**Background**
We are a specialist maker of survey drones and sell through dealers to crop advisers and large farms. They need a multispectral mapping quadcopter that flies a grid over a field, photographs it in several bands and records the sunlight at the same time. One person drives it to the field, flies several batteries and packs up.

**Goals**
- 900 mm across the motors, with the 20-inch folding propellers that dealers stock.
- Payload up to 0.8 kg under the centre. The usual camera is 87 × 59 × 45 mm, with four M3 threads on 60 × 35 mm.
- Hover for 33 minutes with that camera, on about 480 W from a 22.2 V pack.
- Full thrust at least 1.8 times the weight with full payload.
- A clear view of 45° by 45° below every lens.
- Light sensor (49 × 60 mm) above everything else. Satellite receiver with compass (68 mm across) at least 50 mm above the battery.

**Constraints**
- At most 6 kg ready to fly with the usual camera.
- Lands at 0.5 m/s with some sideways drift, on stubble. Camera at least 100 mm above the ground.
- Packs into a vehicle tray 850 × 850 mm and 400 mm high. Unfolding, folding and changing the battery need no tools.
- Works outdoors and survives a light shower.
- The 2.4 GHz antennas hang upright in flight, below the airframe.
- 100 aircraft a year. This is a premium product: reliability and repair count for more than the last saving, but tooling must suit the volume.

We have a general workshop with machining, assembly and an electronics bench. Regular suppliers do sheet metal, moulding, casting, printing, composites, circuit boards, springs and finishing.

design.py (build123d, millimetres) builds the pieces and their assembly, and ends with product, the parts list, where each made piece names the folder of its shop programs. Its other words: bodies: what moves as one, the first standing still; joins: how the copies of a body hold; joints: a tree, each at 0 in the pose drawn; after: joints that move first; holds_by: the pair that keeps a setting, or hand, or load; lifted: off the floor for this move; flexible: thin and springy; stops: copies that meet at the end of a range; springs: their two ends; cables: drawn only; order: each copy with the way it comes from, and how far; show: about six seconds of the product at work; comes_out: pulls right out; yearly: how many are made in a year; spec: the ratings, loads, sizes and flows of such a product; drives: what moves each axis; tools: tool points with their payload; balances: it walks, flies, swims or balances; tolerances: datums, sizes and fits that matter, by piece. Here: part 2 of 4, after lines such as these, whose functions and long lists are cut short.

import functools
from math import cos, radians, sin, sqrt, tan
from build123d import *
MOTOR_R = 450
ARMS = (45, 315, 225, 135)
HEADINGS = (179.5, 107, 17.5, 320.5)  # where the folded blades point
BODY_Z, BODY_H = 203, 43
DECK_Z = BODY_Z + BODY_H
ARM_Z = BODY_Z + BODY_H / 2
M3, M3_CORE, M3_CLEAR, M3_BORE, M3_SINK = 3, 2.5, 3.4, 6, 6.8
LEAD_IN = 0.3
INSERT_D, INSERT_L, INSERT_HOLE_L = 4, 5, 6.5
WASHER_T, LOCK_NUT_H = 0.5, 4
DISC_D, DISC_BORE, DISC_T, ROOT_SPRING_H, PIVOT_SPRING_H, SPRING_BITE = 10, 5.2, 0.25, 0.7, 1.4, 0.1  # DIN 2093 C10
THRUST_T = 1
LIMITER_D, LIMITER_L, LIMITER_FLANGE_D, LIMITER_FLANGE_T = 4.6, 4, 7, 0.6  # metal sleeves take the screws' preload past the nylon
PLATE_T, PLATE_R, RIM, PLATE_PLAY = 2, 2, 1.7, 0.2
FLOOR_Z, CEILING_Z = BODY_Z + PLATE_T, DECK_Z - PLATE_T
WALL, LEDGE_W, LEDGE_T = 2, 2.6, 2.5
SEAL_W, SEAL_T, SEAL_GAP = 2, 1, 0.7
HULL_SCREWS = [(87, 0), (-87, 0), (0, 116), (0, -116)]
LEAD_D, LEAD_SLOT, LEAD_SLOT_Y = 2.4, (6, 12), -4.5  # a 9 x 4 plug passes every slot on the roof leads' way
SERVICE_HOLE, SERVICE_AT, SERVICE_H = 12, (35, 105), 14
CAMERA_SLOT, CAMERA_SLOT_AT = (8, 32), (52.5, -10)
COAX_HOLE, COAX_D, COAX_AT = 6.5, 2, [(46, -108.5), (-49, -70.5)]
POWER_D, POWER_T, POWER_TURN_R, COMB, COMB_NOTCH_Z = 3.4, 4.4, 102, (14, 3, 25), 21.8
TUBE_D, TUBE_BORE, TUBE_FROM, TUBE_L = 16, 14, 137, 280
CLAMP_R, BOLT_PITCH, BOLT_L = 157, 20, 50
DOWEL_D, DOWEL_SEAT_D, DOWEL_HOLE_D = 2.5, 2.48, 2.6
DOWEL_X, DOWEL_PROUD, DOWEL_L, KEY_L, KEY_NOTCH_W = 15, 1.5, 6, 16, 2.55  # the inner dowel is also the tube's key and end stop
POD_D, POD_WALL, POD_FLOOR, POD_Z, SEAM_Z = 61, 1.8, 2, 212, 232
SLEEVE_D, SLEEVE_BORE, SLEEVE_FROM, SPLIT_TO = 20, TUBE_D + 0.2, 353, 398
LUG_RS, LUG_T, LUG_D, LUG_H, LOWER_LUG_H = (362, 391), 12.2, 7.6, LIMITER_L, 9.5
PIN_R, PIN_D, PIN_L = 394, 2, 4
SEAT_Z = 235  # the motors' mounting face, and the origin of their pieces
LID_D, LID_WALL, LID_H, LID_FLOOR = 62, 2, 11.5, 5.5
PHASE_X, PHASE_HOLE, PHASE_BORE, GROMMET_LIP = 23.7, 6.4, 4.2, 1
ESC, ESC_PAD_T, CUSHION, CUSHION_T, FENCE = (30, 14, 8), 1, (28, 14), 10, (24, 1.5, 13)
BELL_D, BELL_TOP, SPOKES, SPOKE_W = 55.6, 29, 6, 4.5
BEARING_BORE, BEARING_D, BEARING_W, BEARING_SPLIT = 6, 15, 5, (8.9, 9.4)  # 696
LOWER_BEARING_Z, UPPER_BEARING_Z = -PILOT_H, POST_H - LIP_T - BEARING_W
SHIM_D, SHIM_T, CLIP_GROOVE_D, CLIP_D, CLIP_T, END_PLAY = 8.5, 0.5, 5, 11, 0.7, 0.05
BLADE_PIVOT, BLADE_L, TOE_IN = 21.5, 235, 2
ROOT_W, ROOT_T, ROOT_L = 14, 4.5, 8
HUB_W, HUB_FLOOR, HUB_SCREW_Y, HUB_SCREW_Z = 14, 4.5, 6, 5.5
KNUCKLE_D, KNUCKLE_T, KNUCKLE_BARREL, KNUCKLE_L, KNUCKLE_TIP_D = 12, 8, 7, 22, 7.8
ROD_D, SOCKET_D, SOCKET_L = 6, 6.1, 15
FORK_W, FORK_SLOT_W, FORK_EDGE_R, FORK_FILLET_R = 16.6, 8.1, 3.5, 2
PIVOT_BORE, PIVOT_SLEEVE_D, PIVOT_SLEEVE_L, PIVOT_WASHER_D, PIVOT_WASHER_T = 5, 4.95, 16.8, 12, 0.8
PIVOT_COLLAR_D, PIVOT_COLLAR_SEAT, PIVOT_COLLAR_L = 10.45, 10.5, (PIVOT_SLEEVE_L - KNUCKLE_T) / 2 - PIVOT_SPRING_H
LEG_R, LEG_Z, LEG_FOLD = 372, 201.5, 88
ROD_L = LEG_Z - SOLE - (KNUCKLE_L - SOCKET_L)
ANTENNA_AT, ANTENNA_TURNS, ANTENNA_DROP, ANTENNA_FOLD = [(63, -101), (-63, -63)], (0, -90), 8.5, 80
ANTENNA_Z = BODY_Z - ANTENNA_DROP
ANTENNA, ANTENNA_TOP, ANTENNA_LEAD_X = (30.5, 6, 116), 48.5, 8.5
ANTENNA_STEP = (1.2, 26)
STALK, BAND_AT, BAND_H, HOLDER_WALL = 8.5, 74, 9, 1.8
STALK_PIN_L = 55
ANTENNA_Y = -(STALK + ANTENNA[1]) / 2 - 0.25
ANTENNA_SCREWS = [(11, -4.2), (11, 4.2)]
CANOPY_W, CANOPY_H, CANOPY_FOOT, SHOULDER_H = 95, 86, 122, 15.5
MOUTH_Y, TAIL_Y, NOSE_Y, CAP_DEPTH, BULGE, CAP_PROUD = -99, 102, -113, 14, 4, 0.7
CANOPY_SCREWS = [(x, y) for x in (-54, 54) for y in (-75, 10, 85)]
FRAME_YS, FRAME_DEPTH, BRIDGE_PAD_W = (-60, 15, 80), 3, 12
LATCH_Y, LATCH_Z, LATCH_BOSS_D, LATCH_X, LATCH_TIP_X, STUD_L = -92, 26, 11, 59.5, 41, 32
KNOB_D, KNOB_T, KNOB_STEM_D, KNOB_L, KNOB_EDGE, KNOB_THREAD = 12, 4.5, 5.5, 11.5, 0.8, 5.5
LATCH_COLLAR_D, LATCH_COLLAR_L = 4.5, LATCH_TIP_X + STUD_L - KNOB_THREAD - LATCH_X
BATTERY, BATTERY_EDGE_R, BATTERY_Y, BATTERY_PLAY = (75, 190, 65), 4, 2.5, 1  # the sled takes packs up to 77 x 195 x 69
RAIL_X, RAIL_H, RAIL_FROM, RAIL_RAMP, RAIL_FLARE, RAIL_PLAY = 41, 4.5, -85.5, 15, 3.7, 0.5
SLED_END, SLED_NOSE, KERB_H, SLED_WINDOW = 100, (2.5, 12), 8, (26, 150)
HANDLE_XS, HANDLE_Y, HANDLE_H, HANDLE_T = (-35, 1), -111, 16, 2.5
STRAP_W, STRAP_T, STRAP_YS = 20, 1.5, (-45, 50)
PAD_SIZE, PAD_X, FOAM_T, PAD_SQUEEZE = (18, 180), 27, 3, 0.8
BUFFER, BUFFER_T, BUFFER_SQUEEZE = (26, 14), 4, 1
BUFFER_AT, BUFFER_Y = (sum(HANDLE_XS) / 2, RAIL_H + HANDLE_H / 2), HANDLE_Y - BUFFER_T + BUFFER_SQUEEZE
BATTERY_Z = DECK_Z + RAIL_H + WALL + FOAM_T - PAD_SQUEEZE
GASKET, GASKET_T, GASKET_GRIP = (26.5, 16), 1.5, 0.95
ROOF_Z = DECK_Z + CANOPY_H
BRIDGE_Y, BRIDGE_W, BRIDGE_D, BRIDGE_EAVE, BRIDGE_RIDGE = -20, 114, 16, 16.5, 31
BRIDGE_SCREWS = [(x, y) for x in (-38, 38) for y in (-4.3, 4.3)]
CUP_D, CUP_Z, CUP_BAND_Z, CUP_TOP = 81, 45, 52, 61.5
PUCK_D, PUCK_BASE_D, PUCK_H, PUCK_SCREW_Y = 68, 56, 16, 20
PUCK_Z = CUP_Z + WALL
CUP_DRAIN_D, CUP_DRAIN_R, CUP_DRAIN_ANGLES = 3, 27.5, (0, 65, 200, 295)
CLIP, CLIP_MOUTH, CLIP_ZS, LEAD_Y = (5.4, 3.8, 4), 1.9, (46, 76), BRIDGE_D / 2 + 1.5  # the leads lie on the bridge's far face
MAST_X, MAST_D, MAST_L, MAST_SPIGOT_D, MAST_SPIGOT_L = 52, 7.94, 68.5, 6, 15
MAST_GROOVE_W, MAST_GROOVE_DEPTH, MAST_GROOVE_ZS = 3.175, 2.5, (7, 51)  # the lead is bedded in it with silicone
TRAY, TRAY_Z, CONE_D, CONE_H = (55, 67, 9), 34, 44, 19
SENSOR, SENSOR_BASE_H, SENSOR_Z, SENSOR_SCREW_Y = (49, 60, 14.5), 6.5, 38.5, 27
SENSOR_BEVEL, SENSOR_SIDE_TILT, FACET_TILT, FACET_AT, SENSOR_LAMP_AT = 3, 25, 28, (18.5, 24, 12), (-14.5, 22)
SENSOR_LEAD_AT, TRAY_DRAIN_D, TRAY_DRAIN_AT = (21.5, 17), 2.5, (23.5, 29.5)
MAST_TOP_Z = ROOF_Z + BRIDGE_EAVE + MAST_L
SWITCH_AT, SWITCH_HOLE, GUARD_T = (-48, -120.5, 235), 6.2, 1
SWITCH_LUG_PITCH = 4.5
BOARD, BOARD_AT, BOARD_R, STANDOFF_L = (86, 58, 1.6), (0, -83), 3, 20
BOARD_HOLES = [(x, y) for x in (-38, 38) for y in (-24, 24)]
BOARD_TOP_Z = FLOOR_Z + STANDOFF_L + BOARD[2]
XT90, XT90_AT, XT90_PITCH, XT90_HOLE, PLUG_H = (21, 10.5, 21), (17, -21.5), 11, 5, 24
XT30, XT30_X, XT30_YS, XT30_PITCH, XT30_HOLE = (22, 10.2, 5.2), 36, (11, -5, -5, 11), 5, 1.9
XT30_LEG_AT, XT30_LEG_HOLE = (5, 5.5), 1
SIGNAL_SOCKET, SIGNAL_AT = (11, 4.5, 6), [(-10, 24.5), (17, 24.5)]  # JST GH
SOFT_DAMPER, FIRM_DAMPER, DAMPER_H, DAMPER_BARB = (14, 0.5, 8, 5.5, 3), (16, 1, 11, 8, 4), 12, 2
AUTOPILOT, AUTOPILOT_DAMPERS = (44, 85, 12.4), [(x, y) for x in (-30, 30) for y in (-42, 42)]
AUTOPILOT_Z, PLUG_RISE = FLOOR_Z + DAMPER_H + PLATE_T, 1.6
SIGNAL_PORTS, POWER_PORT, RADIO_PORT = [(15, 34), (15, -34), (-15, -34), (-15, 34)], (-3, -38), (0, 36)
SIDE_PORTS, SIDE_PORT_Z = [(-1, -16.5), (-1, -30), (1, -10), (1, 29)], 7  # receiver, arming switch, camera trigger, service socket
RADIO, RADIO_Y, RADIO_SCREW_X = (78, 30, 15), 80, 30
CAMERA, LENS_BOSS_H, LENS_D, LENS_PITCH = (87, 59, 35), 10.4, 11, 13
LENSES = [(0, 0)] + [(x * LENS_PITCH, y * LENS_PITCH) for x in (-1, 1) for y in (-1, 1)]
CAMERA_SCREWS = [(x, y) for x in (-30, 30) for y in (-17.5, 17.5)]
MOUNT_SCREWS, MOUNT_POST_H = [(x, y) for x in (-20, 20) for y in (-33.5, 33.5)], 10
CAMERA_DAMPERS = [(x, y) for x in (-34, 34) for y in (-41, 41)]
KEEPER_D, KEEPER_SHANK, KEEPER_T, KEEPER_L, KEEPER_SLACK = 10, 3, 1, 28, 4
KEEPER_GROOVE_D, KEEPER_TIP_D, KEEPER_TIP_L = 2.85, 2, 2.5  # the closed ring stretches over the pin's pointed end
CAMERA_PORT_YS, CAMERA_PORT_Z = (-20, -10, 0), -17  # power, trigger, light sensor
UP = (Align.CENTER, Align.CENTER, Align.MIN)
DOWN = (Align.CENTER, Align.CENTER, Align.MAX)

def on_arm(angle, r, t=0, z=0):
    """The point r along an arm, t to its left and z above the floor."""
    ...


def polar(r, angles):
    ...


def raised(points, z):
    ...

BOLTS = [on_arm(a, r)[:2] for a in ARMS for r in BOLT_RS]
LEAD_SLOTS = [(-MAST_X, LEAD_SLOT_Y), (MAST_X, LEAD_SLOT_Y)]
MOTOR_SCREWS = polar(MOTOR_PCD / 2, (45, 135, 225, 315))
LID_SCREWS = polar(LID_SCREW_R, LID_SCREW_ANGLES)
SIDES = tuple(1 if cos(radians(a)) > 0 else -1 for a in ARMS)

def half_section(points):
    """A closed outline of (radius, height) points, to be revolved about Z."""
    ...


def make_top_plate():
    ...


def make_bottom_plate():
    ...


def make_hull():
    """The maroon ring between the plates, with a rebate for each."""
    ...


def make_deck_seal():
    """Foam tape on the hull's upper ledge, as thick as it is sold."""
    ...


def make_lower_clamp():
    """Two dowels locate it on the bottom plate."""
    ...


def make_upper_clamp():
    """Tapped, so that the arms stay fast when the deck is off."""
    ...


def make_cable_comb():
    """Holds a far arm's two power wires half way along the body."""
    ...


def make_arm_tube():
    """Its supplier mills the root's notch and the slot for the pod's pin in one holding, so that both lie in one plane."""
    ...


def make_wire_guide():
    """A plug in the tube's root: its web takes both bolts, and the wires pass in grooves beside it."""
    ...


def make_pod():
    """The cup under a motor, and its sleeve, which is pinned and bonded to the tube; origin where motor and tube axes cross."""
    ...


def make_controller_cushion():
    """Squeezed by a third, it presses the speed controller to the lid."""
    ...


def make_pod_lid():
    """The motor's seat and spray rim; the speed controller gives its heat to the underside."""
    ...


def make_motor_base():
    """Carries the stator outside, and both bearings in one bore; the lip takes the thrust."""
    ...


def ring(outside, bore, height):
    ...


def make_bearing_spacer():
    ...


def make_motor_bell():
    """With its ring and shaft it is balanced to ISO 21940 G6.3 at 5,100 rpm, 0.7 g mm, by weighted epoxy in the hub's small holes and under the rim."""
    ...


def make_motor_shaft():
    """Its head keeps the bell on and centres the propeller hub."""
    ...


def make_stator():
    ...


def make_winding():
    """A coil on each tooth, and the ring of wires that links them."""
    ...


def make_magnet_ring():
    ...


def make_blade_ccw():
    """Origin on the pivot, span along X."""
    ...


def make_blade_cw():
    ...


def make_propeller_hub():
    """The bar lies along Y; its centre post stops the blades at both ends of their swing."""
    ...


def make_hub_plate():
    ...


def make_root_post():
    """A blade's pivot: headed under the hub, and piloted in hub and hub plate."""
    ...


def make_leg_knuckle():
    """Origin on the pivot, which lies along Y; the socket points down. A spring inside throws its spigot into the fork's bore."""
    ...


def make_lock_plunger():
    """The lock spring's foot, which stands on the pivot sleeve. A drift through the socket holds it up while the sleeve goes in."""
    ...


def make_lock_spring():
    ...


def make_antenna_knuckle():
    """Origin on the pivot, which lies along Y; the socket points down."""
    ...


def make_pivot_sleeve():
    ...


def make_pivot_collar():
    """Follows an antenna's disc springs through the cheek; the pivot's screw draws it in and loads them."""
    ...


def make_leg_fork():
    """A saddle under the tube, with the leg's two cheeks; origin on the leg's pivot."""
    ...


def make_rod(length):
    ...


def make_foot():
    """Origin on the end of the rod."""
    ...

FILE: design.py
def antenna_swing():
    """The room in which an antenna's knuckle swings toward -X, between two cradles."""
    r, reach, cheek, play = KNUCKLE_D / 2, 40, FORK_SLOT_W / 2, 0.3
    with BuildPart() as room:
        for a in (ANTENNA_FOLD, 0):
            Cylinder(r, reach, rotation=(0, a, 0), align=DOWN)
        Cylinder(r + 0.4, 2 * r, rotation=(90, 0, 0))
        with Locations((0, play / 2)):
            Box(4 * reach, 2 * cheek + play, 4 * reach, mode=Mode.INTERSECT)
        with BuildSketch(Plane.XZ.offset(cheek)):
            Polygon((0, 0), *polar(reach, (-90 - ANTENNA_FOLD, -90)), align=None)
        extrude(amount=-2 * cheek - play)
    return room.part


def make_antenna_fork():
    """Origin on the pivot; its flat top is screwed under the bottom plate. The disc springs go in from outside, through the wide bore."""
    swing = antenna_swing()
    with BuildPart() as fork:
        with BuildSketch(Plane.XZ) as cheek:
            Polygon((-9, ANTENNA_DROP), (-7, -7.5), (6, -7.5), (9, -3.5), (15.5, -3.5), (15.5, ANTENNA_DROP), align=None)
            fillet(cheek.vertices().filter_by_position(Axis.Y, -8, 0), 2)
        extrude(amount=PIVOT_SLEEVE_L / 2, both=True)
        add(swing, mode=Mode.SUBTRACT)
        with Locations(Plane((0, PIVOT_SLEEVE_L / 2, 0), z_dir=(0, 1, 0))):
            CounterBoreHole(PIVOT_BORE / 2, PIVOT_COLLAR_SEAT / 2, PIVOT_SLEEVE_L / 2)
        with Locations(*raised(ANTENNA_SCREWS, ANTENNA_DROP)):
            Hole(INSERT_D / 2, INSERT_HOLE_L)
    return fork.part


def make_antenna_holder():
    """A stalk round a carbon pin, a back plate, a band and a shoe; origin on the pivot above it."""
    w, t, h = ANTENNA
    back, foot = ANTENNA_Y + t / 2, -ANTENNA_TOP - h
    with BuildPart() as holder:
        with BuildSketch(Plane.XY.offset(-KNUCKLE_L)):
            RectangleRounded(STALK, STALK, 1.5)
        extrude(amount=KNUCKLE_L - BAND_AT - BAND_H)
        with Locations((0, 0, -KNUCKLE_L)):
            CounterSinkHole(ROD_D / 2 + 0.1, ROD_D / 2 + 0.1 + LEAD_IN, STALK_PIN_L - SOCKET_L + 0.5, 90)
        with Locations((0, back, foot)):
            Box(w - 6, HOLDER_WALL, h + ANTENNA_TOP - BAND_AT, align=(Align.CENTER, Align.MIN, Align.MIN))
        for z in (-BAND_AT - BAND_H, foot - HOLDER_WALL):
            with BuildSketch(Plane.XY.offset(z)):
                with Locations((0, ANTENNA_Y - 0.15)):
                    RectangleRounded(w + 0.4 + 2 * HOLDER_WALL, t + 0.3 + 2 * HOLDER_WALL, 1.5)
            extrude(amount=BAND_H)
        with Locations((0, back, foot)):
            Box(w + 0.4, t + 0.3, h, align=(Align.CENTER, Align.MAX, Align.MIN), mode=Mode.SUBTRACT)
    return holder.part


def make_antenna():
    """Origin in the middle of its top end."""
    w, t, h = ANTENNA
    with BuildPart() as antenna:
        Box(w, t, h, align=DOWN)
        fillet(antenna.edges().filter_by(Axis.Y).group_by(Axis.Z)[-1].sort_by(Axis.X)[0], 4)
        chamfer(antenna.faces().sort_by(Axis.Y)[0].edges(), 0.6)
        with BuildSketch(Plane.XZ.offset(t / 2)):
            with Locations((0, -12.5)):
                Rectangle(1.2 * w, 0.6, rotation=30)
            with BuildLine():
                ThreePointArc((-11, -35), (-4, -65), (-2, -100))
                offset(amount=0.25)
            make_face()
        extrude(amount=-0.3, mode=Mode.SUBTRACT)
        with Locations((w / 2, 0, -h)):
            Box(2 * ANTENNA_STEP[0], t, ANTENNA_STEP[1], align=UP, mode=Mode.SUBTRACT)
    return antenna.part


# ---------------------------------------------------------------- Canopy and what it carries

def canopy_section(grow=0):
    """The canopy from its end: a box on two rounded shoulders."""
    x, foot, top = CANOPY_W / 2 + grow, CANOPY_FOOT / 2 + grow, CANOPY_H + grow
    with BuildSketch(Plane.XZ) as section:
        with BuildLine():
            Polyline((0, top), (x, top), (x, SHOULDER_H + grow))
            RadiusArc((x, SHOULDER_H + grow), (foot, 3), 15)
            Polyline((foot, 3), (foot, 0), (0, 0))
            mirror(about=Plane.YZ)
        make_face()
        fillet([v for v in section.vertices().group_by(Axis.Y)[-1] if abs(v.X) > 1], 2.5)
    return section.sketch


def bowed_plan(flat_y, corner_y, inset=0):
    """An end cap in plan, from its flat side to the face that bows outward."""
    way, x = (1 if corner_y > flat_y else -1), CANOPY_FOOT / 2 + 2
    with BuildSketch() as plan:
        with BuildLine():
            Polyline((-x, corner_y - way * inset), (-x, flat_y), (x, flat_y), (x, corner_y - way * inset))
            ThreePointArc((x, corner_y - way * inset), (0, corner_y + way * (BULGE - inset)), (-x, corner_y - way * inset))
        make_face()
    return plan.sketch


def end_cap(flat_y, corner_y):
    """A hollow cap, a little proud of the canopy, with a pad on each upper corner."""
    way, room = (1 if corner_y > flat_y else -1), CANOPY_W - 2 * WALL
    with BuildPart() as hollow:
        extrude(bowed_plan(flat_y, corner_y, WALL), CANOPY_H - WALL, dir=(0, 0, 1))
        Box(room, 4 * abs(corner_y), 2 * CANOPY_H, mode=Mode.INTERSECT)
    with BuildPart() as cap:
        extrude(canopy_section(CAP_PROUD), 2 * abs(corner_y), both=True)
        extrude(bowed_plan(flat_y, corner_y), 2 * CANOPY_H, dir=(0, 0, 1), mode=Mode.INTERSECT)
        with BuildSketch(Plane.XY.offset(CANOPY_H - 1)):
            with Locations(*[(s * (CANOPY_W / 2 - 4.5), flat_y + way * 6) for s in (1, -1)]):
                RectangleRounded(9, 10, 2)
        extrude(amount=CAP_PROUD + 2.2)
        add(hollow.part, mode=Mode.SUBTRACT)
    return cap.part


def make_lead_clip():
    """Holds a lead that runs along Z."""
    with BuildPart() as clip:
        Box(*CLIP, align=(Align.CENTER, Align.MIN, Align.CENTER))
        with Locations((0, LEAD_Y - BRIDGE_D / 2)):
            Hole(LEAD_D / 2 + 0.1)
            Box(CLIP_MOUTH, *CLIP[1:], align=(Align.CENTER, Align.MIN, Align.CENTER), mode=Mode.SUBTRACT)
    return clip.part


def sled_rail():
    """From the side: a groove for the sled's edge, flared at the mouth and closed at the far end."""
    lip, ramp_end = RAIL_H + WALL + RAIL_PLAY, RAIL_FROM + RAIL_RAMP
    with BuildSketch(Plane.YZ) as rail:
        Polygon((RAIL_FROM, 0), (SLED_END + WALL, 0), (SLED_END + WALL, lip + WALL), (ramp_end, lip + WALL), (RAIL_FROM, lip + RAIL_FLARE + WALL), (RAIL_FROM, lip + RAIL_FLARE),
                (ramp_end, lip), (SLED_END, lip), (SLED_END, RAIL_H), (ramp_end, RAIL_H), (RAIL_FROM, RAIL_H - RAIL_FLARE), align=None)
    return rail.sketch


def make_canopy():
    """The battery's tunnel, open below and at its near end; origin on the deck."""
    cap_y, room, clip = TAIL_Y - CAP_DEPTH, CANOPY_W - 2 * WALL, make_lead_clip()
    frame_z = RAIL_H + 2 * WALL + RAIL_PLAY
    with BuildPart() as canopy:
        extrude(Pos(Y=MOUTH_Y) * canopy_section(), cap_y - MOUTH_Y, dir=(0, 1, 0))
        with Locations((0, BRIDGE_Y, 0)):
            Box(BRIDGE_W - 1, BRIDGE_D, CANOPY_H, align=UP)
        with Locations((0, LATCH_Y, LATCH_Z)):
            Cylinder(LATCH_BOSS_D / 2, 2 * LATCH_X, rotation=(0, 90, 0))
        fillet(canopy.edges().filter_by(GeomType.CIRCLE).filter_by(lambda e: abs(abs(e.arc_center.X) - LATCH_X) < 0.01 and e.radius < 6), 1.5)
        Box(room, 4 * TAIL_Y, CANOPY_H - WALL, align=UP, mode=Mode.SUBTRACT)
        add(end_cap(cap_y, TAIL_Y))
        # Stiffening frames, clear of the battery, pads for the bridge's screws, and the sled's rails
        with Locations(*[(0, y, frame_z) for y in FRAME_YS]):
            Box(room, WALL, CANOPY_H - WALL - frame_z, align=UP)
            Box(room - 2 * FRAME_DEPTH, WALL, CANOPY_H - WALL - FRAME_DEPTH - frame_z, align=UP, mode=Mode.SUBTRACT)
        with Locations((0, BRIDGE_Y, CANOPY_H - WALL)):
            with GridLocations(room - BRIDGE_PAD_W, 0, 2, 1):
                Box(BRIDGE_PAD_W, BRIDGE_D, FRAME_DEPTH, align=DOWN)
        for s in (1, -1):
            extrude(Pos(X=s * RAIL_X) * sled_rail(), room / 2 - RAIL_X, dir=(s, 0, 0))
        # Pockets in the shoulders
        with BuildSketch():
            for low, high in ((-69, -31), (16, 79)):
                with Locations(*[(s * 53, (low + high) / 2) for s in (1, -1)]):
                    RectangleRounded(9, high - low, 2)
        extrude(amount=8, mode=Mode.SUBTRACT)
        with Locations(*CANOPY_SCREWS):
            Cylinder(INSERT_D / 2, INSERT_HOLE_L, align=UP, mode=Mode.SUBTRACT)
        # Behind each pilaster a lead runs down in clips, and through a well that drains outward
        with BuildSketch():
            with Locations(*LEAD_SLOTS):
                SlotOverall(LEAD_SLOT[1] + 2 * GROMMET_LIP + 0.4, LEAD_SLOT[0] + 2 * GROMMET_LIP + 0.4, rotation=90)
        extrude(amount=SHOULDER_H + 1, mode=Mode.SUBTRACT)
        with Locations(*[(s * CANOPY_FOOT / 2, LEAD_SLOT_Y) for s in (1, -1)]):
            Box(CANOPY_FOOT - 2 * MAST_X, 3, 1.5, align=UP, mode=Mode.SUBTRACT)
        with Locations(*[(x, BRIDGE_Y + BRIDGE_D / 2, z) for x, _ in LEAD_SLOTS for z in CLIP_ZS]):
            add(clip)
        with Locations(*[(x, BRIDGE_Y + y, CANOPY_H) for x, y in BRIDGE_SCREWS]):
            Hole(M3_CLEAR / 2, WALL + FRAME_DEPTH)
        for s in (1, -1):
            with Locations(Plane((s * LATCH_X, LATCH_Y, LATCH_Z), z_dir=(s, 0, 0))):
                CounterBoreHole(M3_CLEAR / 2, INSERT_D / 2, INSERT_L, LATCH_X - room / 2)
    return canopy.part


def make_battery_door():
    """The canopy's near cap. Its tongues slide into the tunnel, where the thumb screws pass through them as pins."""
    tongue_x = CANOPY_W / 2 - WALL - 0.3
    tongue_l = LATCH_Y + 6 - MOUTH_Y
    with BuildPart() as door:
        add(end_cap(MOUTH_Y, NOSE_Y))
        with Locations((0, MOUTH_Y - 3, 0)):
            Box(CANOPY_W - 2, 3, CANOPY_H - 1, align=(Align.CENTER, Align.MIN, Align.MIN))
            Box(2 * tongue_x, tongue_l + 3, CANOPY_H - WALL - 0.3, align=(Align.CENTER, Align.MIN, Align.MIN))
        chamfer(door.faces().sort_by(Axis.Y)[-1].edges().filter_by(lambda e: e.center().Z > 1), 0.8)
        with Locations((0, MOUTH_Y - 3, 0)):
            Box(2 * LATCH_TIP_X, tongue_l + 3, CANOPY_H - 2 * WALL - 0.3, align=(Align.CENTER, Align.MIN, Align.MIN), mode=Mode.SUBTRACT)
        for s in (1, -1):
            with Locations(Plane((s * tongue_x, LATCH_Y, LATCH_Z), z_dir=(s, 0, 0))):
                CounterSinkHole(M3 / 2 + 0.3, M3 / 2 + 0.9, tongue_x - LATCH_TIP_X, 90)
        # A flat for the buffer
        with Locations((BUFFER_AT[0], BUFFER_Y, BUFFER_AT[1])):
            Box(BUFFER[0], 1.5, BUFFER[1], align=(Align.CENTER, Align.MAX, Align.CENTER))
    return door.part


def make_battery_sled():
    """The pack is strapped on it and drawn out by its handle."""
    edge, kerb, front = CANOPY_W / 2 - WALL - RAIL_PLAY, BATTERY[0] / 2 + BATTERY_PLAY, BATTERY_Y - BATTERY[1] / 2
    half = [(kerb + WALL, front - WALL), (kerb + WALL, RAIL_FROM), (edge, RAIL_FROM), (edge, SLED_END - SLED_NOSE[1]), (edge - SLED_NOSE[0], SLED_END)]
    handle_x, handle_w = sum(HANDLE_XS) / 2, HANDLE_XS[1] - HANDLE_XS[0]
    with BuildPart() as sled:
        with BuildSketch():
            Polygon(*half, *[(-x, y) for x, y in half[::-1]], align=None)
            with Locations((0, BATTERY_Y)):
                RectangleRounded(*SLED_WINDOW, 8, mode=Mode.SUBTRACT)
        extrude(amount=WALL)
        chamfer(sled.edges().group_by(Axis.Z)[0].filter_by(lambda e: e.center().Y > SLED_END - SLED_NOSE[1]), 1.1)
        with BuildSketch(Plane.XY.offset(WALL)):
            with Locations((0, front - WALL)):
                Rectangle(2 * (kerb + WALL), SLED_END - SLED_NOSE[1] - front, align=(Align.CENTER, Align.MIN))
            with Locations((0, front)):
                Rectangle(2 * kerb, BATTERY[1], align=(Align.CENTER, Align.MIN), mode=Mode.SUBTRACT)
        extrude(amount=KERB_H)
        with BuildSketch():
            with Locations((handle_x, HANDLE_Y)):
                RectangleRounded(handle_w, front - HANDLE_Y, 2, align=(Align.CENTER, Align.MIN))
        extrude(amount=HANDLE_H)
        with Locations((handle_x, HANDLE_Y + HANDLE_T)):
            Box(handle_w - 2 * HANDLE_T, front - HANDLE_Y - HANDLE_T, HANDLE_H, align=(Align.CENTER, Align.MIN, Align.MIN), mode=Mode.SUBTRACT)
        with Locations(*[(s * (BATTERY[0] + BATTERY_PLAY + WALL) / 2, y) for s in (1, -1) for y in STRAP_YS]):
            Box(BATTERY_PLAY + WALL, STRAP_W + 2, WALL + KERB_H, align=UP, mode=Mode.SUBTRACT)
    return sled.part


def make_battery_strap():
    """Round the pack and the sled's floor; origin on the sled's underside. Its buckle is left out"""
    with BuildSketch(Plane.XZ) as load:
        Rectangle(BATTERY[0], BATTERY_Z + BATTERY[2] - DECK_Z - RAIL_H, align=(Align.CENTER, Align.MIN))
        fillet(load.vertices().group_by(Axis.Y)[-1], BATTERY_EDGE_R)
    band = offset(load.sketch, STRAP_T)
    with BuildPart() as strap:
        extrude(band, STRAP_W / 2, both=True)
        extrude(load.sketch, STRAP_W / 2, both=True, mode=Mode.SUBTRACT)
    return strap.part


KNOB_SECTION = [(KNOB_STEM_D / 2, 0), (KNOB_STEM_D / 2, KNOB_L - KNOB_T), (KNOB_D / 2 - KNOB_EDGE, KNOB_L - KNOB_T), (KNOB_D / 2, KNOB_L - KNOB_T + KNOB_EDGE),
                (KNOB_D / 2, KNOB_L - KNOB_EDGE), (KNOB_D / 2 - KNOB_EDGE, KNOB_L)]


def make_door_knob():
    """Origin at the stem's end."""
    with BuildPart() as knob:
        revolve(half_section([(0, 0), *KNOB_SECTION, (0, KNOB_L)]), Axis.Z)
        Cylinder(M3 / 2, KNOB_THREAD + 1, align=UP, mode=Mode.SUBTRACT)
        Cylinder(M3_CORE / 2, KNOB_THREAD + 2.5, align=UP, mode=Mode.SUBTRACT)
    return knob.part


def foam(size, thickness):
    with BuildPart() as pad:
        with BuildSketch():
            RectangleRounded(*size, 2)
        extrude(amount=thickness)
    return pad.part


def make_battery_pad():
    return foam(PAD_SIZE, FOAM_T)


def make_battery_buffer():
    """On the door: it presses the sled to the ends of its rails."""
    return foam(BUFFER, BUFFER_T)


def make_socket_gasket():
    """Stuck on the deck, it grips the battery's socket all round."""
    with BuildPart() as gasket:
        add(foam(GASKET, GASKET_T))
        extrude(xt90_outline(GASKET_GRIP), GASKET_T, mode=Mode.SUBTRACT)
    return gasket.part


RECEIVER_LEAD = [(-19, LEAD_Y, PUCK_Z), (-19, LEAD_Y, 20), (-MAST_X, LEAD_Y, 6)]


def make_bridge():
    """The gable over the canopy, with the receiver's cup and the mast's socket; origin on the roof."""
    x, clip = BRIDGE_W / 2, make_lead_clip()
    gable = [(0, 14), (37, 0), (x, 0), (x, BRIDGE_EAVE), (46, BRIDGE_EAVE), (12, BRIDGE_RIDGE)]
    high, low = [Vector(u, BRIDGE_D / 2, z) for u, _, z in RECEIVER_LEAD[1:]]
    with BuildPart() as bridge:
        with BuildSketch(Plane.XZ):
            Polygon(*gable, *[(-u, v) for u, v in gable[:0:-1]], align=None)
        extrude(amount=BRIDGE_D / 2, both=True)
        chamfer(bridge.edges().filter_by(Axis.Z), 0.8)
        revolve(half_section([(0, BRIDGE_RIDGE - 1), (7.5, BRIDGE_RIDGE - 1), (7.5, CUP_Z - 6), (13, CUP_Z), (PUCK_BASE_D / 2 + 1.5, CUP_Z), (CUP_D / 2, CUP_BAND_Z), (CUP_D / 2, CUP_TOP - 1),
                              (CUP_D / 2 - 1, CUP_TOP), (PUCK_D / 2 + 0.3, CUP_TOP), (PUCK_D / 2 + 0.3, PUCK_Z + 5.5), (PUCK_BASE_D / 2 + 0.3, PUCK_Z), (0, PUCK_Z)]), Axis.Z)
        # The cup's drains, the slot for the receiver's plug and a clip for its lead
        with BuildSketch(Plane.XY.offset(CUP_Z)):
            with Locations(*polar(CUP_DRAIN_R, CUP_DRAIN_ANGLES)):
                Circle(CUP_DRAIN_D / 2)
            with Locations(RECEIVER_LEAD[0][:2]):
                SlotOverall(LEAD_SLOT[1], LEAD_SLOT[0])
        extrude(amount=CUP_TOP - CUP_Z, mode=Mode.SUBTRACT)
        with Locations(Plane((high + low) / 2, x_dir=Vector(0, 1, 0).cross(high - low), z_dir=high - low)):
            add(clip)
        with Locations((MAST_X, 0, BRIDGE_EAVE)):
            CounterBoreHole(1, MAST_SPIGOT_D / 2 + 0.1, MAST_SPIGOT_L + 0.3, BRIDGE_EAVE)
        with Locations(*BRIDGE_SCREWS):
            Cylinder(INSERT_D / 2 + 1.6, WALL, align=UP)
            Cylinder(INSERT_D / 2, INSERT_HOLE_L, align=UP, mode=Mode.SUBTRACT)
        with Locations((0, -PUCK_SCREW_Y, PUCK_Z), (0, PUCK_SCREW_Y, PUCK_Z)):
            Hole(M3_CLEAR / 2, WALL)
    return bridge.part


def make_receiver():
    r = PUCK_D / 2
    with BuildPart() as puck:
        revolve(half_section([(0, 0), (PUCK_BASE_D / 2, 0), (r, 5.5), (r, PUCK_H - 1.5), (r - 1.5, PUCK_H - 0.6), (15.5, PUCK_H - 0.2), (15, PUCK_H + 0.3), (0, PUCK_H + 0.3)]), Axis.Z)
        with BuildSketch(Plane.XY.offset(PUCK_H - 1)):
            with GridLocations(54, 0, 2, 1):
                RectangleRounded(6, 4.5, 1)
        extrude(amount=2, mode=Mode.SUBTRACT)
        with GridLocations(0, 2 * PUCK_SCREW_Y, 1, 2):
            Cylinder(M3 / 2, 6, align=UP, mode=Mode.SUBTRACT)
    return puck.part


def make_receiver_lamp():
    with BuildPart() as lamp:
        with BuildSketch():
            RectangleRounded(6, 4.5, 1)
        extrude(amount=0.8)
    return lamp.part


MAST_END = [(MAST_SPIGOT_D / 2 - LEAD_IN, -MAST_SPIGOT_L), (MAST_SPIGOT_D / 2, LEAD_IN - MAST_SPIGOT_L), (MAST_SPIGOT_D / 2, 0), (MAST_D / 2, 0)]


def make_mast():
    """Origin on its lower shoulder; the light sensor's lead lies in a groove in its far side."""
    lower = [(0, -MAST_SPIGOT_L), *MAST_END]
    with BuildPart() as mast:
        revolve(half_section(lower + [(r, MAST_L - z) for r, z in lower[::-1]]), Axis.Z)
        with BuildSketch(Plane.XZ.offset(-MAST_D / 2)):
            with Locations((0, sum(MAST_GROOVE_ZS) / 2)):
                SlotCenterToCenter(MAST_GROOVE_ZS[1] - MAST_GROOVE_ZS[0], MAST_GROOVE_W, rotation=90)
        extrude(amount=MAST_GROOVE_DEPTH, mode=Mode.SUBTRACT)
    return mast.part

def make_sensor_tray():
    """A hollow cone that widens into the light sensor's tray; origin on the mast's upper shoulder."""
    r, socket = CONE_D / 2, MAST_SPIGOT_D / 2 + 0.1
    with BuildPart() as tray:
        with BuildSketch(Plane.XY.offset(TRAY_Z)):
            RectangleRounded(*TRAY[:2], 2)
        extrude(amount=TRAY[2])
        with BuildSketch(Plane.XY.offset(TRAY_Z + WALL)):
            RectangleRounded(TRAY[0] - 2 * WALL, TRAY[1] - 2 * WALL, 1)
        extrude(amount=TRAY[2], mode=Mode.SUBTRACT)
        with Locations((0, 0, TRAY_Z)):
            Cylinder(r - WALL, WALL, align=UP, mode=Mode.SUBTRACT)
        revolve(half_section([(socket, 0), (socket + 1.3, 0), (r, CONE_H), (r, TRAY_Z), (r - WALL, TRAY_Z), (r - WALL, CONE_H + 0.8), (socket + WALL, 4),
                              (socket + WALL, MAST_SPIGOT_L), (socket, MAST_SPIGOT_L)]), Axis.Z)
        with Locations((0, -SENSOR_SCREW_Y, TRAY_Z + WALL), (0, SENSOR_SCREW_Y, TRAY_Z + WALL)):
            Box(30, 7, SENSOR_Z - TRAY_Z - WALL, align=UP)
            Hole(M3_CLEAR / 2, 2 * WALL)
        # The slot for the sensor's plug, and drains in the tray's corners and the cone's foot
        with BuildSketch(Plane.XY.offset(TRAY_Z)):
            with Locations(SENSOR_LEAD_AT):
                SlotOverall(LEAD_SLOT[1], LEAD_SLOT[0], rotation=90)
            with GridLocations(2 * TRAY_DRAIN_AT[0], 2 * TRAY_DRAIN_AT[1], 2, 2):
                Circle(TRAY_DRAIN_D / 2)
        extrude(amount=WALL, mode=Mode.SUBTRACT)
        with Locations((0, socket + WALL + TRAY_DRAIN_D / 2 + 0.1)):
            Cylinder(TRAY_DRAIN_D / 2, CONE_H, align=UP, mode=Mode.SUBTRACT)
    return tray.part


def make_sensor_base():
    with BuildPart() as base:
        with BuildSketch():
            RectangleRounded(*SENSOR[:2], 6)
        extrude(amount=SENSOR_BASE_H)
        with GridLocations(0, 2 * SENSOR_SCREW_Y, 1, 2):
            Cylinder(M3 / 2, 5, align=UP, mode=Mode.SUBTRACT)
    return base.part


def sloped(x, y, z, toward, tilt):
    return Plane((x, y, z), z_dir=on_arm(toward, sin(radians(tilt)), 0, cos(radians(tilt))))


FACETS = [sloped(sx * FACET_AT[0], sy * FACET_AT[1], FACET_AT[2], a, FACET_TILT) for sx, sy, a in ((1, 1, 45), (-1, 1, 135), (-1, -1, 225), (1, -1, 315))]
SIDE_BEVELS = [sloped(s * (SENSOR[0] - SENSOR_BEVEL / tan(radians(SENSOR_SIDE_TILT))) / 2, -14, SENSOR[2] - SENSOR_BEVEL / 2, 90 - 90 * s, SENSOR_SIDE_TILT) for s in (1, -1)]
DIFFUSERS = [*FACETS, *[Plane((x, y, SENSOR[2])) for x, y in ((-4, 19), (4.5, 19), (-4, -21))], *SIDE_BEVELS]


def make_sensor_cap():
    with BuildPart() as cap:
        with BuildSketch(Plane.XY.offset(SENSOR_BASE_H)):
            RectangleRounded(*SENSOR[:2], 6)
        extrude(amount=SENSOR[2] - SENSOR_BASE_H)
        chamfer(cap.faces().sort_by(Axis.Z)[-1].edges(), SENSOR_BEVEL)
        with Locations(*FACETS, *SIDE_BEVELS):
            Box(100, 100, 10, align=UP, mode=Mode.SUBTRACT)
        with Locations((*SENSOR_LAMP_AT, SENSOR[2])):
            Hole(1.2, 1)
    return cap.part


def make_diffuser():
    with BuildPart() as diffuser:
        Cone(2, 1.6, 0.5, align=UP)
    return diffuser.part


# ---------------------------------------------------------------- Avionics, battery and camera

def damper_plate(size, dampers, neck, window):
    """A plate with a lug for each damper."""
    with BuildSketch() as plan:
        RectangleRounded(*size, 4)
        for x, y in dampers:
            SlotCenterPoint((0.8 * x, 0.8 * y), (x, y), neck + 7)
        RectangleRounded(*window, 5, mode=Mode.SUBTRACT)
        with Locations(*dampers):
            Circle(neck / 2, mode=Mode.SUBTRACT)
    return plan.sketch


def make_autopilot_tray():
    with BuildPart() as tray:
        extrude(damper_plate((AUTOPILOT[0] + 6, AUTOPILOT[1] - 10), AUTOPILOT_DAMPERS, SOFT_DAMPER[3], (22, 44)), PLATE_T)
        # Fences that square the autopilot
        with Locations(*[(s * (AUTOPILOT[0] / 2 + 1.2), 14, PLATE_T) for s in (1, -1)]):
            Box(2, 16, 3, align=UP)
    return tray.part


def camera_deck(screws, reached):
    """A plate with holes for its own screws, and larger ones through which the other plate's screws are reached."""
    with BuildPart() as deck:
        extrude(damper_plate((72, 76), CAMERA_DAMPERS, FIRM_DAMPER[3], (40, 36)), PLATE_T)
        for d, points in ((M3_CLEAR, screws), (M3_BORE + 0.5, reached)):
            with Locations(*points):
                Hole(d / 2)
    return deck.part


def make_camera_hanger():
    return camera_deck(MOUNT_SCREWS, CAMERA_SCREWS)


def make_camera_plate():
    return camera_deck(CAMERA_SCREWS, MOUNT_SCREWS)


KEEPER_RING_Z = -(DAMPER_H + 2 * (PLATE_T + DAMPER_BARB) + KEEPER_SLACK + KEEPER_T)


def make_keeper_pin():
    """Lies through a damper, and catches the camera if that tears out; origin under its head."""
    with BuildPart() as pin:
        Cylinder(KEEPER_D / 2, KEEPER_T, align=UP)
        Cylinder(KEEPER_SHANK / 2, KEEPER_L - KEEPER_TIP_L, align=DOWN)
        with Locations((0, 0, -KEEPER_L)):
            Cone(KEEPER_TIP_D / 2, KEEPER_SHANK / 2, KEEPER_TIP_L, align=UP)
        with Locations((0, 0, KEEPER_RING_Z)):
            add(ring(KEEPER_D, KEEPER_GROOVE_D, KEEPER_T), mode=Mode.SUBTRACT)
    return pin.part


def make_damper(ball_d, wall, head_d, neck_d, bore_d):
    """A hollow ball between two collars, each with a neck and a barb; origin on the lower plate's upper face."""
    head, neck, bore, collar = head_d / 2, neck_d / 2, bore_d / 2, 1
    middle = Plane.XY.offset(DAMPER_H / 2)
    with BuildPart() as damper:
        with BuildSketch(Plane.XZ):
            with BuildLine():
                skin = ThreePointArc((head, collar), (ball_d / 2, DAMPER_H / 2), (head, DAMPER_H - collar))
                Polyline((head, DAMPER_H - collar), (bore, DAMPER_H - collar), (bore, collar), (head, collar))
            make_face()
            with Locations(skin.arc_center):
                Circle(skin.radius - wall, mode=Mode.SUBTRACT)
            with Locations((0, collar)):
                Rectangle(skin.arc_center.X, DAMPER_H - 2 * collar, align=Align.MIN, mode=Mode.SUBTRACT)
        revolve(axis=Axis.Z)
        foot = revolve(half_section([(bore, collar), (bore, -PLATE_T - DAMPER_BARB), (neck, -PLATE_T - DAMPER_BARB), (head, -PLATE_T), (neck, -PLATE_T), (neck, 0), (head, 0), (head, collar)]), Axis.Z)
        mirror(foot, middle)
    return damper.part


def make_camera():
    """Origin in the middle of its mounting face; it looks down."""
    with BuildPart() as camera:
        with BuildSketch():
            RectangleRounded(*CAMERA[:2], 5)
        extrude(amount=-CAMERA[2])
        fillet(camera.faces().sort_by(Axis.Z)[0].edges(), 2)
        with BuildSketch(Plane.XY.offset(-CAMERA[2])) as boss:
            Rectangle(2 * LENS_PITCH + 8, 2 * LENS_PITCH + 8)
            with Locations(*LENSES[1:]):
                Circle(8.5)
        extrude(amount=-LENS_BOSS_H)
        with Locations(*raised(LENSES, -CAMERA[2] - LENS_BOSS_H)):
            Cylinder(LENS_D / 2, 4, align=UP, mode=Mode.SUBTRACT)
        with Locations(*CAMERA_SCREWS):
            Hole(M3 / 2, 6)
        with Locations(*[(CAMERA[0] / 2, y, CAMERA_PORT_Z) for y in CAMERA_PORT_YS]):
            Box(2, 7.5, 4)
    return camera.part


def make_lens():
    with BuildPart() as lens:
        Cylinder(LENS_D / 2, 2, align=UP)
    return lens.part


def make_autopilot():
    w, length, h = AUTOPILOT
    with BuildPart() as autopilot:
        with BuildSketch():
            RectangleRounded(w, length, 4)
        extrude(amount=h)
        chamfer(autopilot.faces().sort_by(Axis.Z)[-1].edges(), 1)
        with Locations(*raised([*SIGNAL_PORTS, POWER_PORT, RADIO_PORT], h)):
            Box(9, 4, PLUG_RISE, align=UP)
        with Locations((0, 0, h)):
            with GridLocations(12, 9, 3, 4):
                Box(9, 3.5, 3, align=DOWN, mode=Mode.SUBTRACT)
        with Locations(*[(s * w / 2, y, SIDE_PORT_Z) for s, y in SIDE_PORTS]):
            Box(2 * PLUG_RISE, 9, 4)
    return autopilot.part


def make_radio():
    with BuildPart() as radio:
        with BuildSketch():
            RectangleRounded(*RADIO[:2], 3)
        extrude(amount=RADIO[2])
        with Locations(*[(x, 0, RADIO[2]) for x in (-33, -28, -23, -18, -13, 13, 18, 23, 28, 33)]):
            Box(2.5, RADIO[1], 3, align=DOWN, mode=Mode.SUBTRACT)
        with Locations((0, 0, RADIO[2])):
            Box(9, 4, PLUG_RISE, align=UP)
        with Locations((0, 0, 8)):
            Cylinder(2, RADIO[0] + 6, rotation=(0, 90, 0))
        with GridLocations(2 * RADIO_SCREW_X, 0, 2, 1):
            Cylinder(M3 / 2, 6, align=UP, mode=Mode.SUBTRACT)
    return radio.part


def make_service_socket():
    """A capped USB-C socket that snaps into the bottom plate from below."""
    r = SERVICE_HOLE / 2
    with BuildPart() as socket:
        revolve(half_section([(0, -4), (r, -4), (r + 0.5, -1.5), (r + 1.5, -1.5), (r + 1.5, 0), (r, 0), (r, PLATE_T), (r + 0.4, PLATE_T), (r - 0.5, PLATE_T + 3), (r - 0.5, SERVICE_H), (0, SERVICE_H)]), Axis.Z)
    return socket.part


def make_speed_controller():
    """Origin in the middle of its heat spreader, which faces up."""
    with BuildPart() as controller:
        Box(*ESC[:2], 3.2, align=DOWN)
        with Locations((0, 0, -3.2)):
            with Locations((1.5 - ESC[0] / 2, 0), (ESC[0] / 2 - 1.5, 0)):
                Box(3, 13, ESC[2] - 3.2, align=DOWN)
            with Locations((-6, -4.5, -2.3), (-6, 4.5, -2.3)):
                Cylinder(2.5, 10, rotation=(0, 90, 0))
            with Locations((6, 0)):
                with GridLocations(5.5, 4.6, 2, 3):
                    Box(4.5, 4, 1, align=DOWN)
    return controller.part


def make_thermal_pad():
    with BuildPart() as pad:
        Box(*ESC[:2], ESC_PAD_T, align=DOWN)
    return pad.part


XT90_PINS = [(XT90_AT[0] + s * XT90_PITCH / 2, XT90_AT[1]) for s in (-1, 1)]  # plus, minus
XT30_PINS = [[(s * XT30_X, y + s * pole * XT30_PITCH / 2) for pole in (1, -1)] for s, y in zip(SIDES, XT30_YS)]  # minus, plus
XT30_LEGS = [(s * (XT30_X + XT30_LEG_AT[0]), y + m * XT30_LEG_AT[1]) for s, y in zip(SIDES, XT30_YS) for m in (1, -1)]


def make_power_board():
    with BuildPart() as board:
        with BuildSketch():
            RectangleRounded(*BOARD[:2], BOARD_R)
        extrude(amount=BOARD[2])
        for d, points in ((3.2, BOARD_HOLES), (XT90_HOLE, XT90_PINS), (XT30_HOLE, sum(XT30_PINS, [])), (XT30_LEG_HOLE, XT30_LEGS)):
            with Locations(*points):
                Hole(d / 2)
    return board.part


def xt90_outline(inset=0):
    """The XT90's keyed section."""
    with BuildSketch() as outline:
        Rectangle(XT90[0] - 2 * inset, XT90[1] - 2 * inset)
        chamfer(outline.vertices().group_by(Axis.X)[-1], 2.5 - inset / 2)
    return outline.sketch


def make_battery_socket():
    with BuildPart() as socket:
        extrude(xt90_outline(), XT90[2])
        extrude(Pos(Z=XT90[2]) * xt90_outline(1), -10, mode=Mode.SUBTRACT)
        with GridLocations(XT90_PITCH, 0, 2, 1):
            Cylinder(XT90_HOLE / 2 - 0.15, 3.5, align=DOWN)
    return socket.part


def make_battery_plug():
    with BuildPart() as plug:
        extrude(xt90_outline(), PLUG_H)
        extrude(xt90_outline(0.98), -9.5)
        with Locations(*[(0, s * XT90[1] / 2, z) for s in (1, -1) for z in (8, 11, 14, 17)]):
            Box(13, 1, 1.2, mode=Mode.SUBTRACT)
    return plug.part


def make_arm_connector():
    """An XT30 socket with the arm's plug in it; origin between its pins, plug toward +X."""
    with BuildPart() as connector:
        with Locations((-2, 0)):
            Box(*XT30, align=(Align.MIN, Align.CENTER, Align.MIN))
        chamfer(connector.edges().filter_by(Axis.X).group_by(Axis.Y)[0], 1.2)
        with Locations((11, 0, XT30[2])):
            Box(0.6, XT30[1], 0.5, align=DOWN, mode=Mode.SUBTRACT)
        with GridLocations(0, XT30_PITCH, 1, 2):
            Cylinder(XT30_HOLE / 2 - 0.15, 3, align=DOWN)
        with Locations(*[(XT30_LEG_AT[0], s * XT30_LEG_AT[1]) for s in (1, -1)]):
            Box(2, 1.2, 2, align=UP)
            Cylinder(XT30_LEG_HOLE / 2 - 0.1, 3, align=DOWN)
    return connector.part


def make_signal_connector():
    with BuildPart() as connector:
        Box(*SIGNAL_SOCKET[:2], SIGNAL_SOCKET[2] - 1.5, align=UP)
        Box(SIGNAL_SOCKET[0] - 2, SIGNAL_SOCKET[1] - 1.5, SIGNAL_SOCKET[2], align=UP)
    return connector.part


BATTERY_OUTLET, BATTERY_LEAD_ZS = (-22, -(BATTERY[1] / 2 + 9), 12), (43, 54)


def make_battery():
    with BuildPart() as battery:
        Box(*BATTERY, align=UP)
        fillet(battery.edges().filter_by(Axis.Y), BATTERY_EDGE_R)
        chamfer(battery.faces().sort_by(Axis.Y)[-1].edges(), 1.5)
        with Locations((BATTERY_OUTLET[0], -BATTERY[1] / 2, sum(BATTERY_LEAD_ZS) / 2)):
            Box(BATTERY_OUTLET[2], 13, 20, align=(Align.MAX, Align.MAX, Align.CENTER))
    return battery.part


# ---------------------------------------------------------------- Standard parts

def screw(head, length, key, key_z, key_depth):
    """An M3 screw with a hexagon socket; head is the outline from the bearing face up."""
    with BuildPart() as part:
        revolve(half_section([(0, -length), (M3 / 2 - 0.35, -length), (M3 / 2, 0.35 - length), *head, (0, key_z)]), Axis.Z)
        with BuildSketch(Plane.XY.offset(key_z)):
            RegularPolygon(key / 2, 6, major_radius=False)
        extrude(amount=-key_depth, mode=Mode.SUBTRACT)
    return part.part


def make_cap_screw(length):  # ISO 4762
    return screw([(M3 / 2, 0), (2.75, 0), (2.75, 2.7), (2.5, 3)], length, 2.5, 3, 1.6)


def make_button_screw(length):  # ISO 7380
    return screw([(M3 / 2, 0), (2.85, 0), (2.85, 0.25), (2.2, 1.1), (1.25, 1.65)], length, 2, 1.65, 1.1)


def make_countersunk_screw(length):  # ISO 10642
    return screw([(M3 / 2, -1.86), (3.36, 0)], length, 2, 0, 1.2)


def hexagon(height):
    with BuildPart() as part:
        with BuildSketch():
            RegularPolygon(2.75, 6, major_radius=False)
        extrude(amount=height)
    return part.part


def make_lock_nut():  # ISO 10511
    with BuildPart() as nut:
        add(hexagon(2.4))
        Cylinder(2.6, LOCK_NUT_H, align=UP)
        Hole(M3 / 2)
    return nut.part


def make_dome_nut():  # DIN 1587
    with BuildPart() as nut:
        Cylinder(2.6, 6, align=UP)
        fillet(nut.edges().sort_by(Axis.Z)[-1], 2.5)
        add(hexagon(2.4))
        Cylinder(M3 / 2, 3.6, align=UP, mode=Mode.SUBTRACT)
    return nut.part


def make_standoff(length):
    with BuildPart() as standoff:
        add(hexagon(length))
        Hole(M3 / 2)
    return standoff.part


def make_insert():
    with BuildPart() as insert:
        Cylinder(INSERT_D / 2, INSERT_L, align=DOWN)
        Hole(M3 / 2)
    return insert.part


def make_stud():
    with BuildPart() as stud:
        Cylinder(M3 / 2, STUD_L, align=DOWN)
    return stud.part


def make_dowel(d, length):  # ISO 2338
    with BuildPart() as dowel:
        Cylinder(d / 2, length, align=UP)
        chamfer(dowel.edges().filter_by(GeomType.CIRCLE), d / 10)
    return dowel.part


def make_limiter():
    """Origin under its flange."""
    with BuildPart() as limiter:
        Cylinder(LIMITER_FLANGE_D / 2, LIMITER_FLANGE_T, align=UP)
        Cylinder(LIMITER_D / 2, LIMITER_L, align=DOWN)
        Hole(M3_CLEAR / 2)
    return limiter.part


def make_disc_stack(discs, height):
    """Disc springs in series at their fitted height, a little into the faces that they press on; one solid"""
    pitch = (height + 2 * SPRING_BITE - DISC_T) / discs
    lower = [((DISC_D, DISC_BORE)[k % 2] / 2, k * pitch - SPRING_BITE) for k in range(discs + 1)]
    with BuildPart() as stack:
        for (r0, z0), (r1, z1) in zip(lower, lower[1:]):
            revolve(half_section([(r0, z0), (r1, z1), (r1, z1 + DISC_T), (r0, z0 + DISC_T)]), Axis.Z)
    return stack.part


def make_grommet(hole, bore, panel):
    """Origin on the panel's upper face."""
    neck, lip = hole / 2, hole / 2 + GROMMET_LIP
    with BuildPart() as grommet:
        revolve(half_section([(bore / 2, GROMMET_LIP), (neck, GROMMET_LIP), (lip, 0), (neck, 0), (neck, -panel), (lip, -panel), (neck, -panel - GROMMET_LIP), (bore / 2, -panel - GROMMET_LIP)]), Axis.Z)
    return grommet.part


def make_slot_grommet(slot, opening):
    """Origin on the plate's underside."""
    with BuildPart() as grommet:
        for grow, low, height in ((GROMMET_LIP, -GROMMET_LIP, GROMMET_LIP), (0, 0, PLATE_T), (GROMMET_LIP, PLATE_T, GROMMET_LIP)):
            with BuildSketch(Plane.XY.offset(low)):
                SlotOverall(slot[1] + 2 * grow, slot[0] + 2 * grow, rotation=90)
            extrude(amount=height)
        extrude(opening, PLATE_T + GROMMET_LIP, both=True, mode=Mode.SUBTRACT)
    return grommet.part


def make_camera_grommet():
    return make_slot_grommet(CAMERA_SLOT, SlotOverall(CAMERA_SLOT[1] - 2 * GROMMET_LIP, CAMERA_SLOT[0] - 2 * GROMMET_LIP, rotation=90))


def make_deck_grommet():
    return make_slot_grommet(LEAD_SLOT, Circle(LEAD_D / 2))


def make_e_clip():  # DIN 6799, open toward +X
    with BuildPart() as clip:
        add(ring(CLIP_D, CLIP_GROOVE_D, CLIP_T))
        Box(CLIP_D, 4.2, CLIP_T, align=(Align.MIN, Align.CENTER, Align.MIN), mode=Mode.SUBTRACT)
    return clip.part


def make_toggle_switch():
    with BuildPart() as switch:
        with Locations((0, 0, -3)):
            Box(13, 8, 10, align=DOWN)
            Cylinder(3, 8, align=UP)
        with Locations((0, 0, -13)):
            with GridLocations(SWITCH_LUG_PITCH, 0, 3, 1):
                Box(1, 0.8, 5.1, align=DOWN)
        revolve(half_section([(0, 5), (1.35, 5), (1.8, 12.4), (1.2, 13.6), (0, 14)]), Axis.Z)
    return switch.part


def make_switch_nut():
    with BuildPart() as nut:
        with BuildSketch():
            RegularPolygon(4, 6, major_radius=False, rotation=30)
        extrude(amount=2)
        Hole(3)
    return nut.part


# ---------------------------------------------------------------- Places

def at_arm(k, r, t=0, z=ARM_Z):
    return Location(on_arm(ARMS[k], r, t, z), (0, 0, ARMS[k]))


def at_motor(k, z=0):
    return at_arm(k, MOTOR_R, 0, SEAT_Z + z)


def at_rotor(k, z=0):
    return Location(on_arm(ARMS[k], MOTOR_R, 0, SEAT_Z + z), (0, 0, HEADINGS[k]))


def at_pivot(k, side, z):
    """On a blade's pivot, z above the hub's underside; side 1 is to the left of the folded blades."""
    return at_rotor(k, BELL_TOP + z) * Location((0, side * BLADE_PIVOT, 0), (0, 0, -side * TOE_IN))


FLIP = Rot(180, 0, 0)
FOUR = range(4)
PIVOTS = [(k, side) for k in FOUR for side in (1, -1)]
BLADE_Z = HUB_FLOOR + ROOT_SPRING_H + ROOT_T / 2
FORKS = [at_arm(k, LEG_R, 0, LEG_Z) for k in FOUR] + [Location((x, y, ANTENNA_Z), (0, 0, a)) for (x, y), a in zip(ANTENNA_AT, ANTENNA_TURNS)]
PIVOT_ENDS = [Location((0, s * PIVOT_SLEEVE_L / 2, 0), (-90 * s, 0, 0)) for s in (1, -1)]
LID_POSTS = [at_motor(k, -LID_FLOOR - LIMITER_L) * Pos(x, y) * FLIP for k in FOUR for x, y in LID_SCREWS]
LUGS = [at_arm(k, r, t, ARM_Z + LUG_H) for k in FOUR for r in LUG_RS for t in (-LUG_T, LUG_T)]
LATCHES = [Location((0, LATCH_Y, DECK_Z + LATCH_Z), (0, s * 90, 0)) for s in (1, -1)]
ROOF = Pos(0, BRIDGE_Y, ROOF_Z)
MAST_TOP = Pos(MAST_X, BRIDGE_Y, MAST_TOP_Z)
BOARD_TOP = Pos(*BOARD_AT, BOARD_TOP_Z)
PANEL = Location(SWITCH_AT, (90, 0, 0))

if __name__ == "__main__":
    insert, washer, limiter = make_insert(), ring(7, 3.2, WASHER_T), make_limiter()
    button_6, button_8, button_10, cap_10, cap_12 = make_button_screw(6), make_button_screw(8), make_button_screw(10), make_cap_screw(10), make_cap_screw(12)
    bolt, countersunk, lock_nut, dome_nut = make_cap_screw(BOLT_L), make_countersunk_screw(10), make_lock_nut(), make_dome_nut()
    root_spring, pivot_spring, thrust_washer = make_disc_stack(2, ROOT_SPRING_H), make_disc_stack(4, PIVOT_SPRING_H), ring(10, 5.3, THRUST_T)
    grommet, coax_grommet, deck_grommet = make_grommet(PHASE_HOLE, PHASE_BORE, LID_FLOOR), make_grommet(COAX_HOLE, COAX_D, PLATE_T), make_deck_grommet()
    wire_guide, comb, clamp_key, clamp_dowel = make_wire_guide(), make_cable_comb(), make_dowel(DOWEL_D, KEY_L), make_dowel(DOWEL_D, DOWEL_L)
    mount_post, keeper_pin, keeper_ring = make_standoff(MOUNT_POST_H), make_keeper_pin(), ring(KEEPER_D, KEEPER_GROOVE_D, KEEPER_T)
    inner_ring, outer_ring = ring(BEARING_SPLIT[0], BEARING_BORE, BEARING_W), ring(BEARING_D, BEARING_SPLIT[1], BEARING_W)
    lower_clamp, upper_clamp, tube, pod, lid, pod_pin = make_lower_clamp(), make_upper_clamp(), make_arm_tube(), make_pod(), make_pod_lid(), make_dowel(PIN_D, PIN_L)
    base, spacer, bell, shaft = make_motor_base(), make_bearing_spacer(), make_motor_bell(), make_motor_shaft()
    stator, winding, magnets, shim, clip = make_stator(), make_winding(), make_magnet_ring(), ring(SHIM_D, BEARING_BORE + 0.05, SHIM_T), make_e_clip()
    controller, thermal_pad, cushion = make_speed_controller(), make_thermal_pad(), make_controller_cushion()
    hub, hub_plate, root_post, blade_ccw, blade_cw = make_propeller_hub(), make_hub_plate(), make_root_post(), make_blade_ccw(), make_blade_cw()
    leg_fork, leg_knuckle, pivot_sleeve, rod, foot = make_leg_fork(), make_leg_knuckle(), make_pivot_sleeve(), make_rod(ROD_L), make_foot()
    plunger, lock_spring, pivot_collar, pivot_washer = make_lock_plunger(), make_lock_spring(), make_pivot_collar(), ring(PIVOT_WASHER_D, 3.2, PIVOT_WASHER_T)
    antenna_fork, antenna_knuckle, stalk_pin, holder, antenna = make_antenna_fork(), make_antenna_knuckle(), make_rod(STALK_PIN_L), make_antenna_holder(), make_antenna()
    knob, stud, latch_collar, battery_pad, strap = make_door_knob(), make_stud(), ring(LATCH_COLLAR_D, 3.2, LATCH_COLLAR_L), make_battery_pad(), make_battery_strap()
    lamp, diffuser, lens, soft_damper, firm_damper = make_receiver_lamp(), make_diffuser(), make_lens(), make_damper(*SOFT_DAMPER), make_damper(*FIRM_DAMPER)
    standoff, arm_connector, signal_connector = make_standoff(STANDOFF_L), make_arm_connector(), make_signal_connector()
    assembly = Compound(children=[
        Pos(Z=BODY_Z) * make_bottom_plate(),  # Bottom plate-1
        Pos(Z=CEILING_Z) * make_top_plate(),  # Top plate-1
        Pos(Z=BODY_Z) * make_hull(),  # Hull-1
        Pos(Z=CEILING_Z - SEAL_GAP) * make_deck_seal(),  # Deck seal-1
        *[Pos(x, y, FLOOR_Z) * FLIP * insert for x, y in HULL_SCREWS],  # Hull insert
        *[Pos(x, y, BODY_Z) * FLIP * button_6 for x, y in HULL_SCREWS],  # Hull screw, thread lock
        *[at_arm(k, CLAMP_R, 0, FLOOR_Z) * lower_clamp for k in FOUR],  # Lower clamp
        *[at_arm(k, CLAMP_R - DOWEL_X, 0, FLOOR_Z - DOWEL_PROUD) * clamp_key for k in FOUR],  # Clamp key
        *[at_arm(k, CLAMP_R + DOWEL_X, 0, FLOOR_Z - DOWEL_PROUD) * clamp_dowel for k in FOUR],  # Clamp dowel
        *[at_arm(k, CLAMP_R, 0, CEILING_Z) * FLIP * upper_clamp for k in FOUR],  # Upper clamp
        *[Pos(x, y, BODY_Z) * FLIP * washer for x, y in BOLTS],  # Bolt washer
        *[Pos(x, y, BODY_Z - WASHER_T) * FLIP * bolt for x, y in BOLTS],  # Arm bolt, thread lock
        *[Pos(x, y, DECK_Z) * washer for x, y in BOLTS],  # Arm washer
        *[Pos(x, y, DECK_Z + WASHER_T) * lock_nut for x, y in BOLTS],  # Lock nut
        *[Pos(x, y, DECK_Z + WASHER_T + LOCK_NUT_H) * dome_nut for x, y in BOLTS],  # Dome nut
        *[at_arm(k, TUBE_FROM) * tube for k in FOUR],  # Arm tube
        *[at_arm(k, TUBE_FROM) * wire_guide for k in FOUR],  # Wire guide
        *[Pos(on_arm(a, POWER_TURN_R)[0], 0, FLOOR_Z) * comb for a in (ARMS[0], ARMS[3])],  # Cable comb
        *[Pos(x, y, FLOOR_Z) * coax_grommet for x, y in COAX_AT],  # Antenna grommet
        Pos(*CAMERA_SLOT_AT, BODY_Z) * make_camera_grommet(),  # Camera grommet-1
        *[Pos(x, y, CEILING_Z) * deck_grommet for x, y in LEAD_SLOTS],  # Deck grommet
        Pos(*SERVICE_AT, BODY_Z) * make_service_socket(),  # Service socket-1
        *[at_arm(k, MOTOR_R) * pod for k in FOUR],  # Pod
        *[at_arm(k, PIN_R, 0, ARM_Z + SLEEVE_D / 2 - PIN_L) * pod_pin for k in FOUR],  # Pod pin
        *[at_motor(k) * lid for k in FOUR],  # Pod lid
        *[at_motor(k) * Pos(X=PHASE_X) * grommet for k in FOUR],  # Grommet
        *[place * limiter for place in LID_POSTS],  # Lid limiter
        *[place * Pos(Z=LIMITER_FLANGE_T) * cap_10 for place in LID_POSTS],  # Lid screw, thread lock
        *[at_motor(k, -LID_FLOOR) * thermal_pad for k in FOUR],  # Thermal pad
        *[at_motor(k, -LID_FLOOR - ESC_PAD_T) * controller for k in FOUR],  # Speed controller
        *[at_arm(k, MOTOR_R, 0, POD_Z + POD_FLOOR) * cushion for k in FOUR],  # Controller cushion
        *[at_motor(k) * base for k in FOUR],  # Motor base
        *[at_motor(k, -LID_FLOOR) * Pos(x, y) * FLIP * countersunk for k in FOUR for x, y in MOTOR_SCREWS],  # Motor screw, thread lock
        *[at_motor(k) * stator for k in FOUR],  # Stator
        *[at_motor(k) * winding for k in FOUR],  # Stator winding
        *[at_motor(k, z) * outer_ring for k in FOUR for z in (UPPER_BEARING_Z, LOWER_BEARING_Z)],  # Bearing outer ring
        *[at_rotor(k, z) * inner_ring for k in FOUR for z in (UPPER_BEARING_Z, LOWER_BEARING_Z)],  # Bearing inner ring
        *[at_motor(k, LOWER_BEARING_Z + BEARING_W) * spacer for k in FOUR],  # Bearing spacer
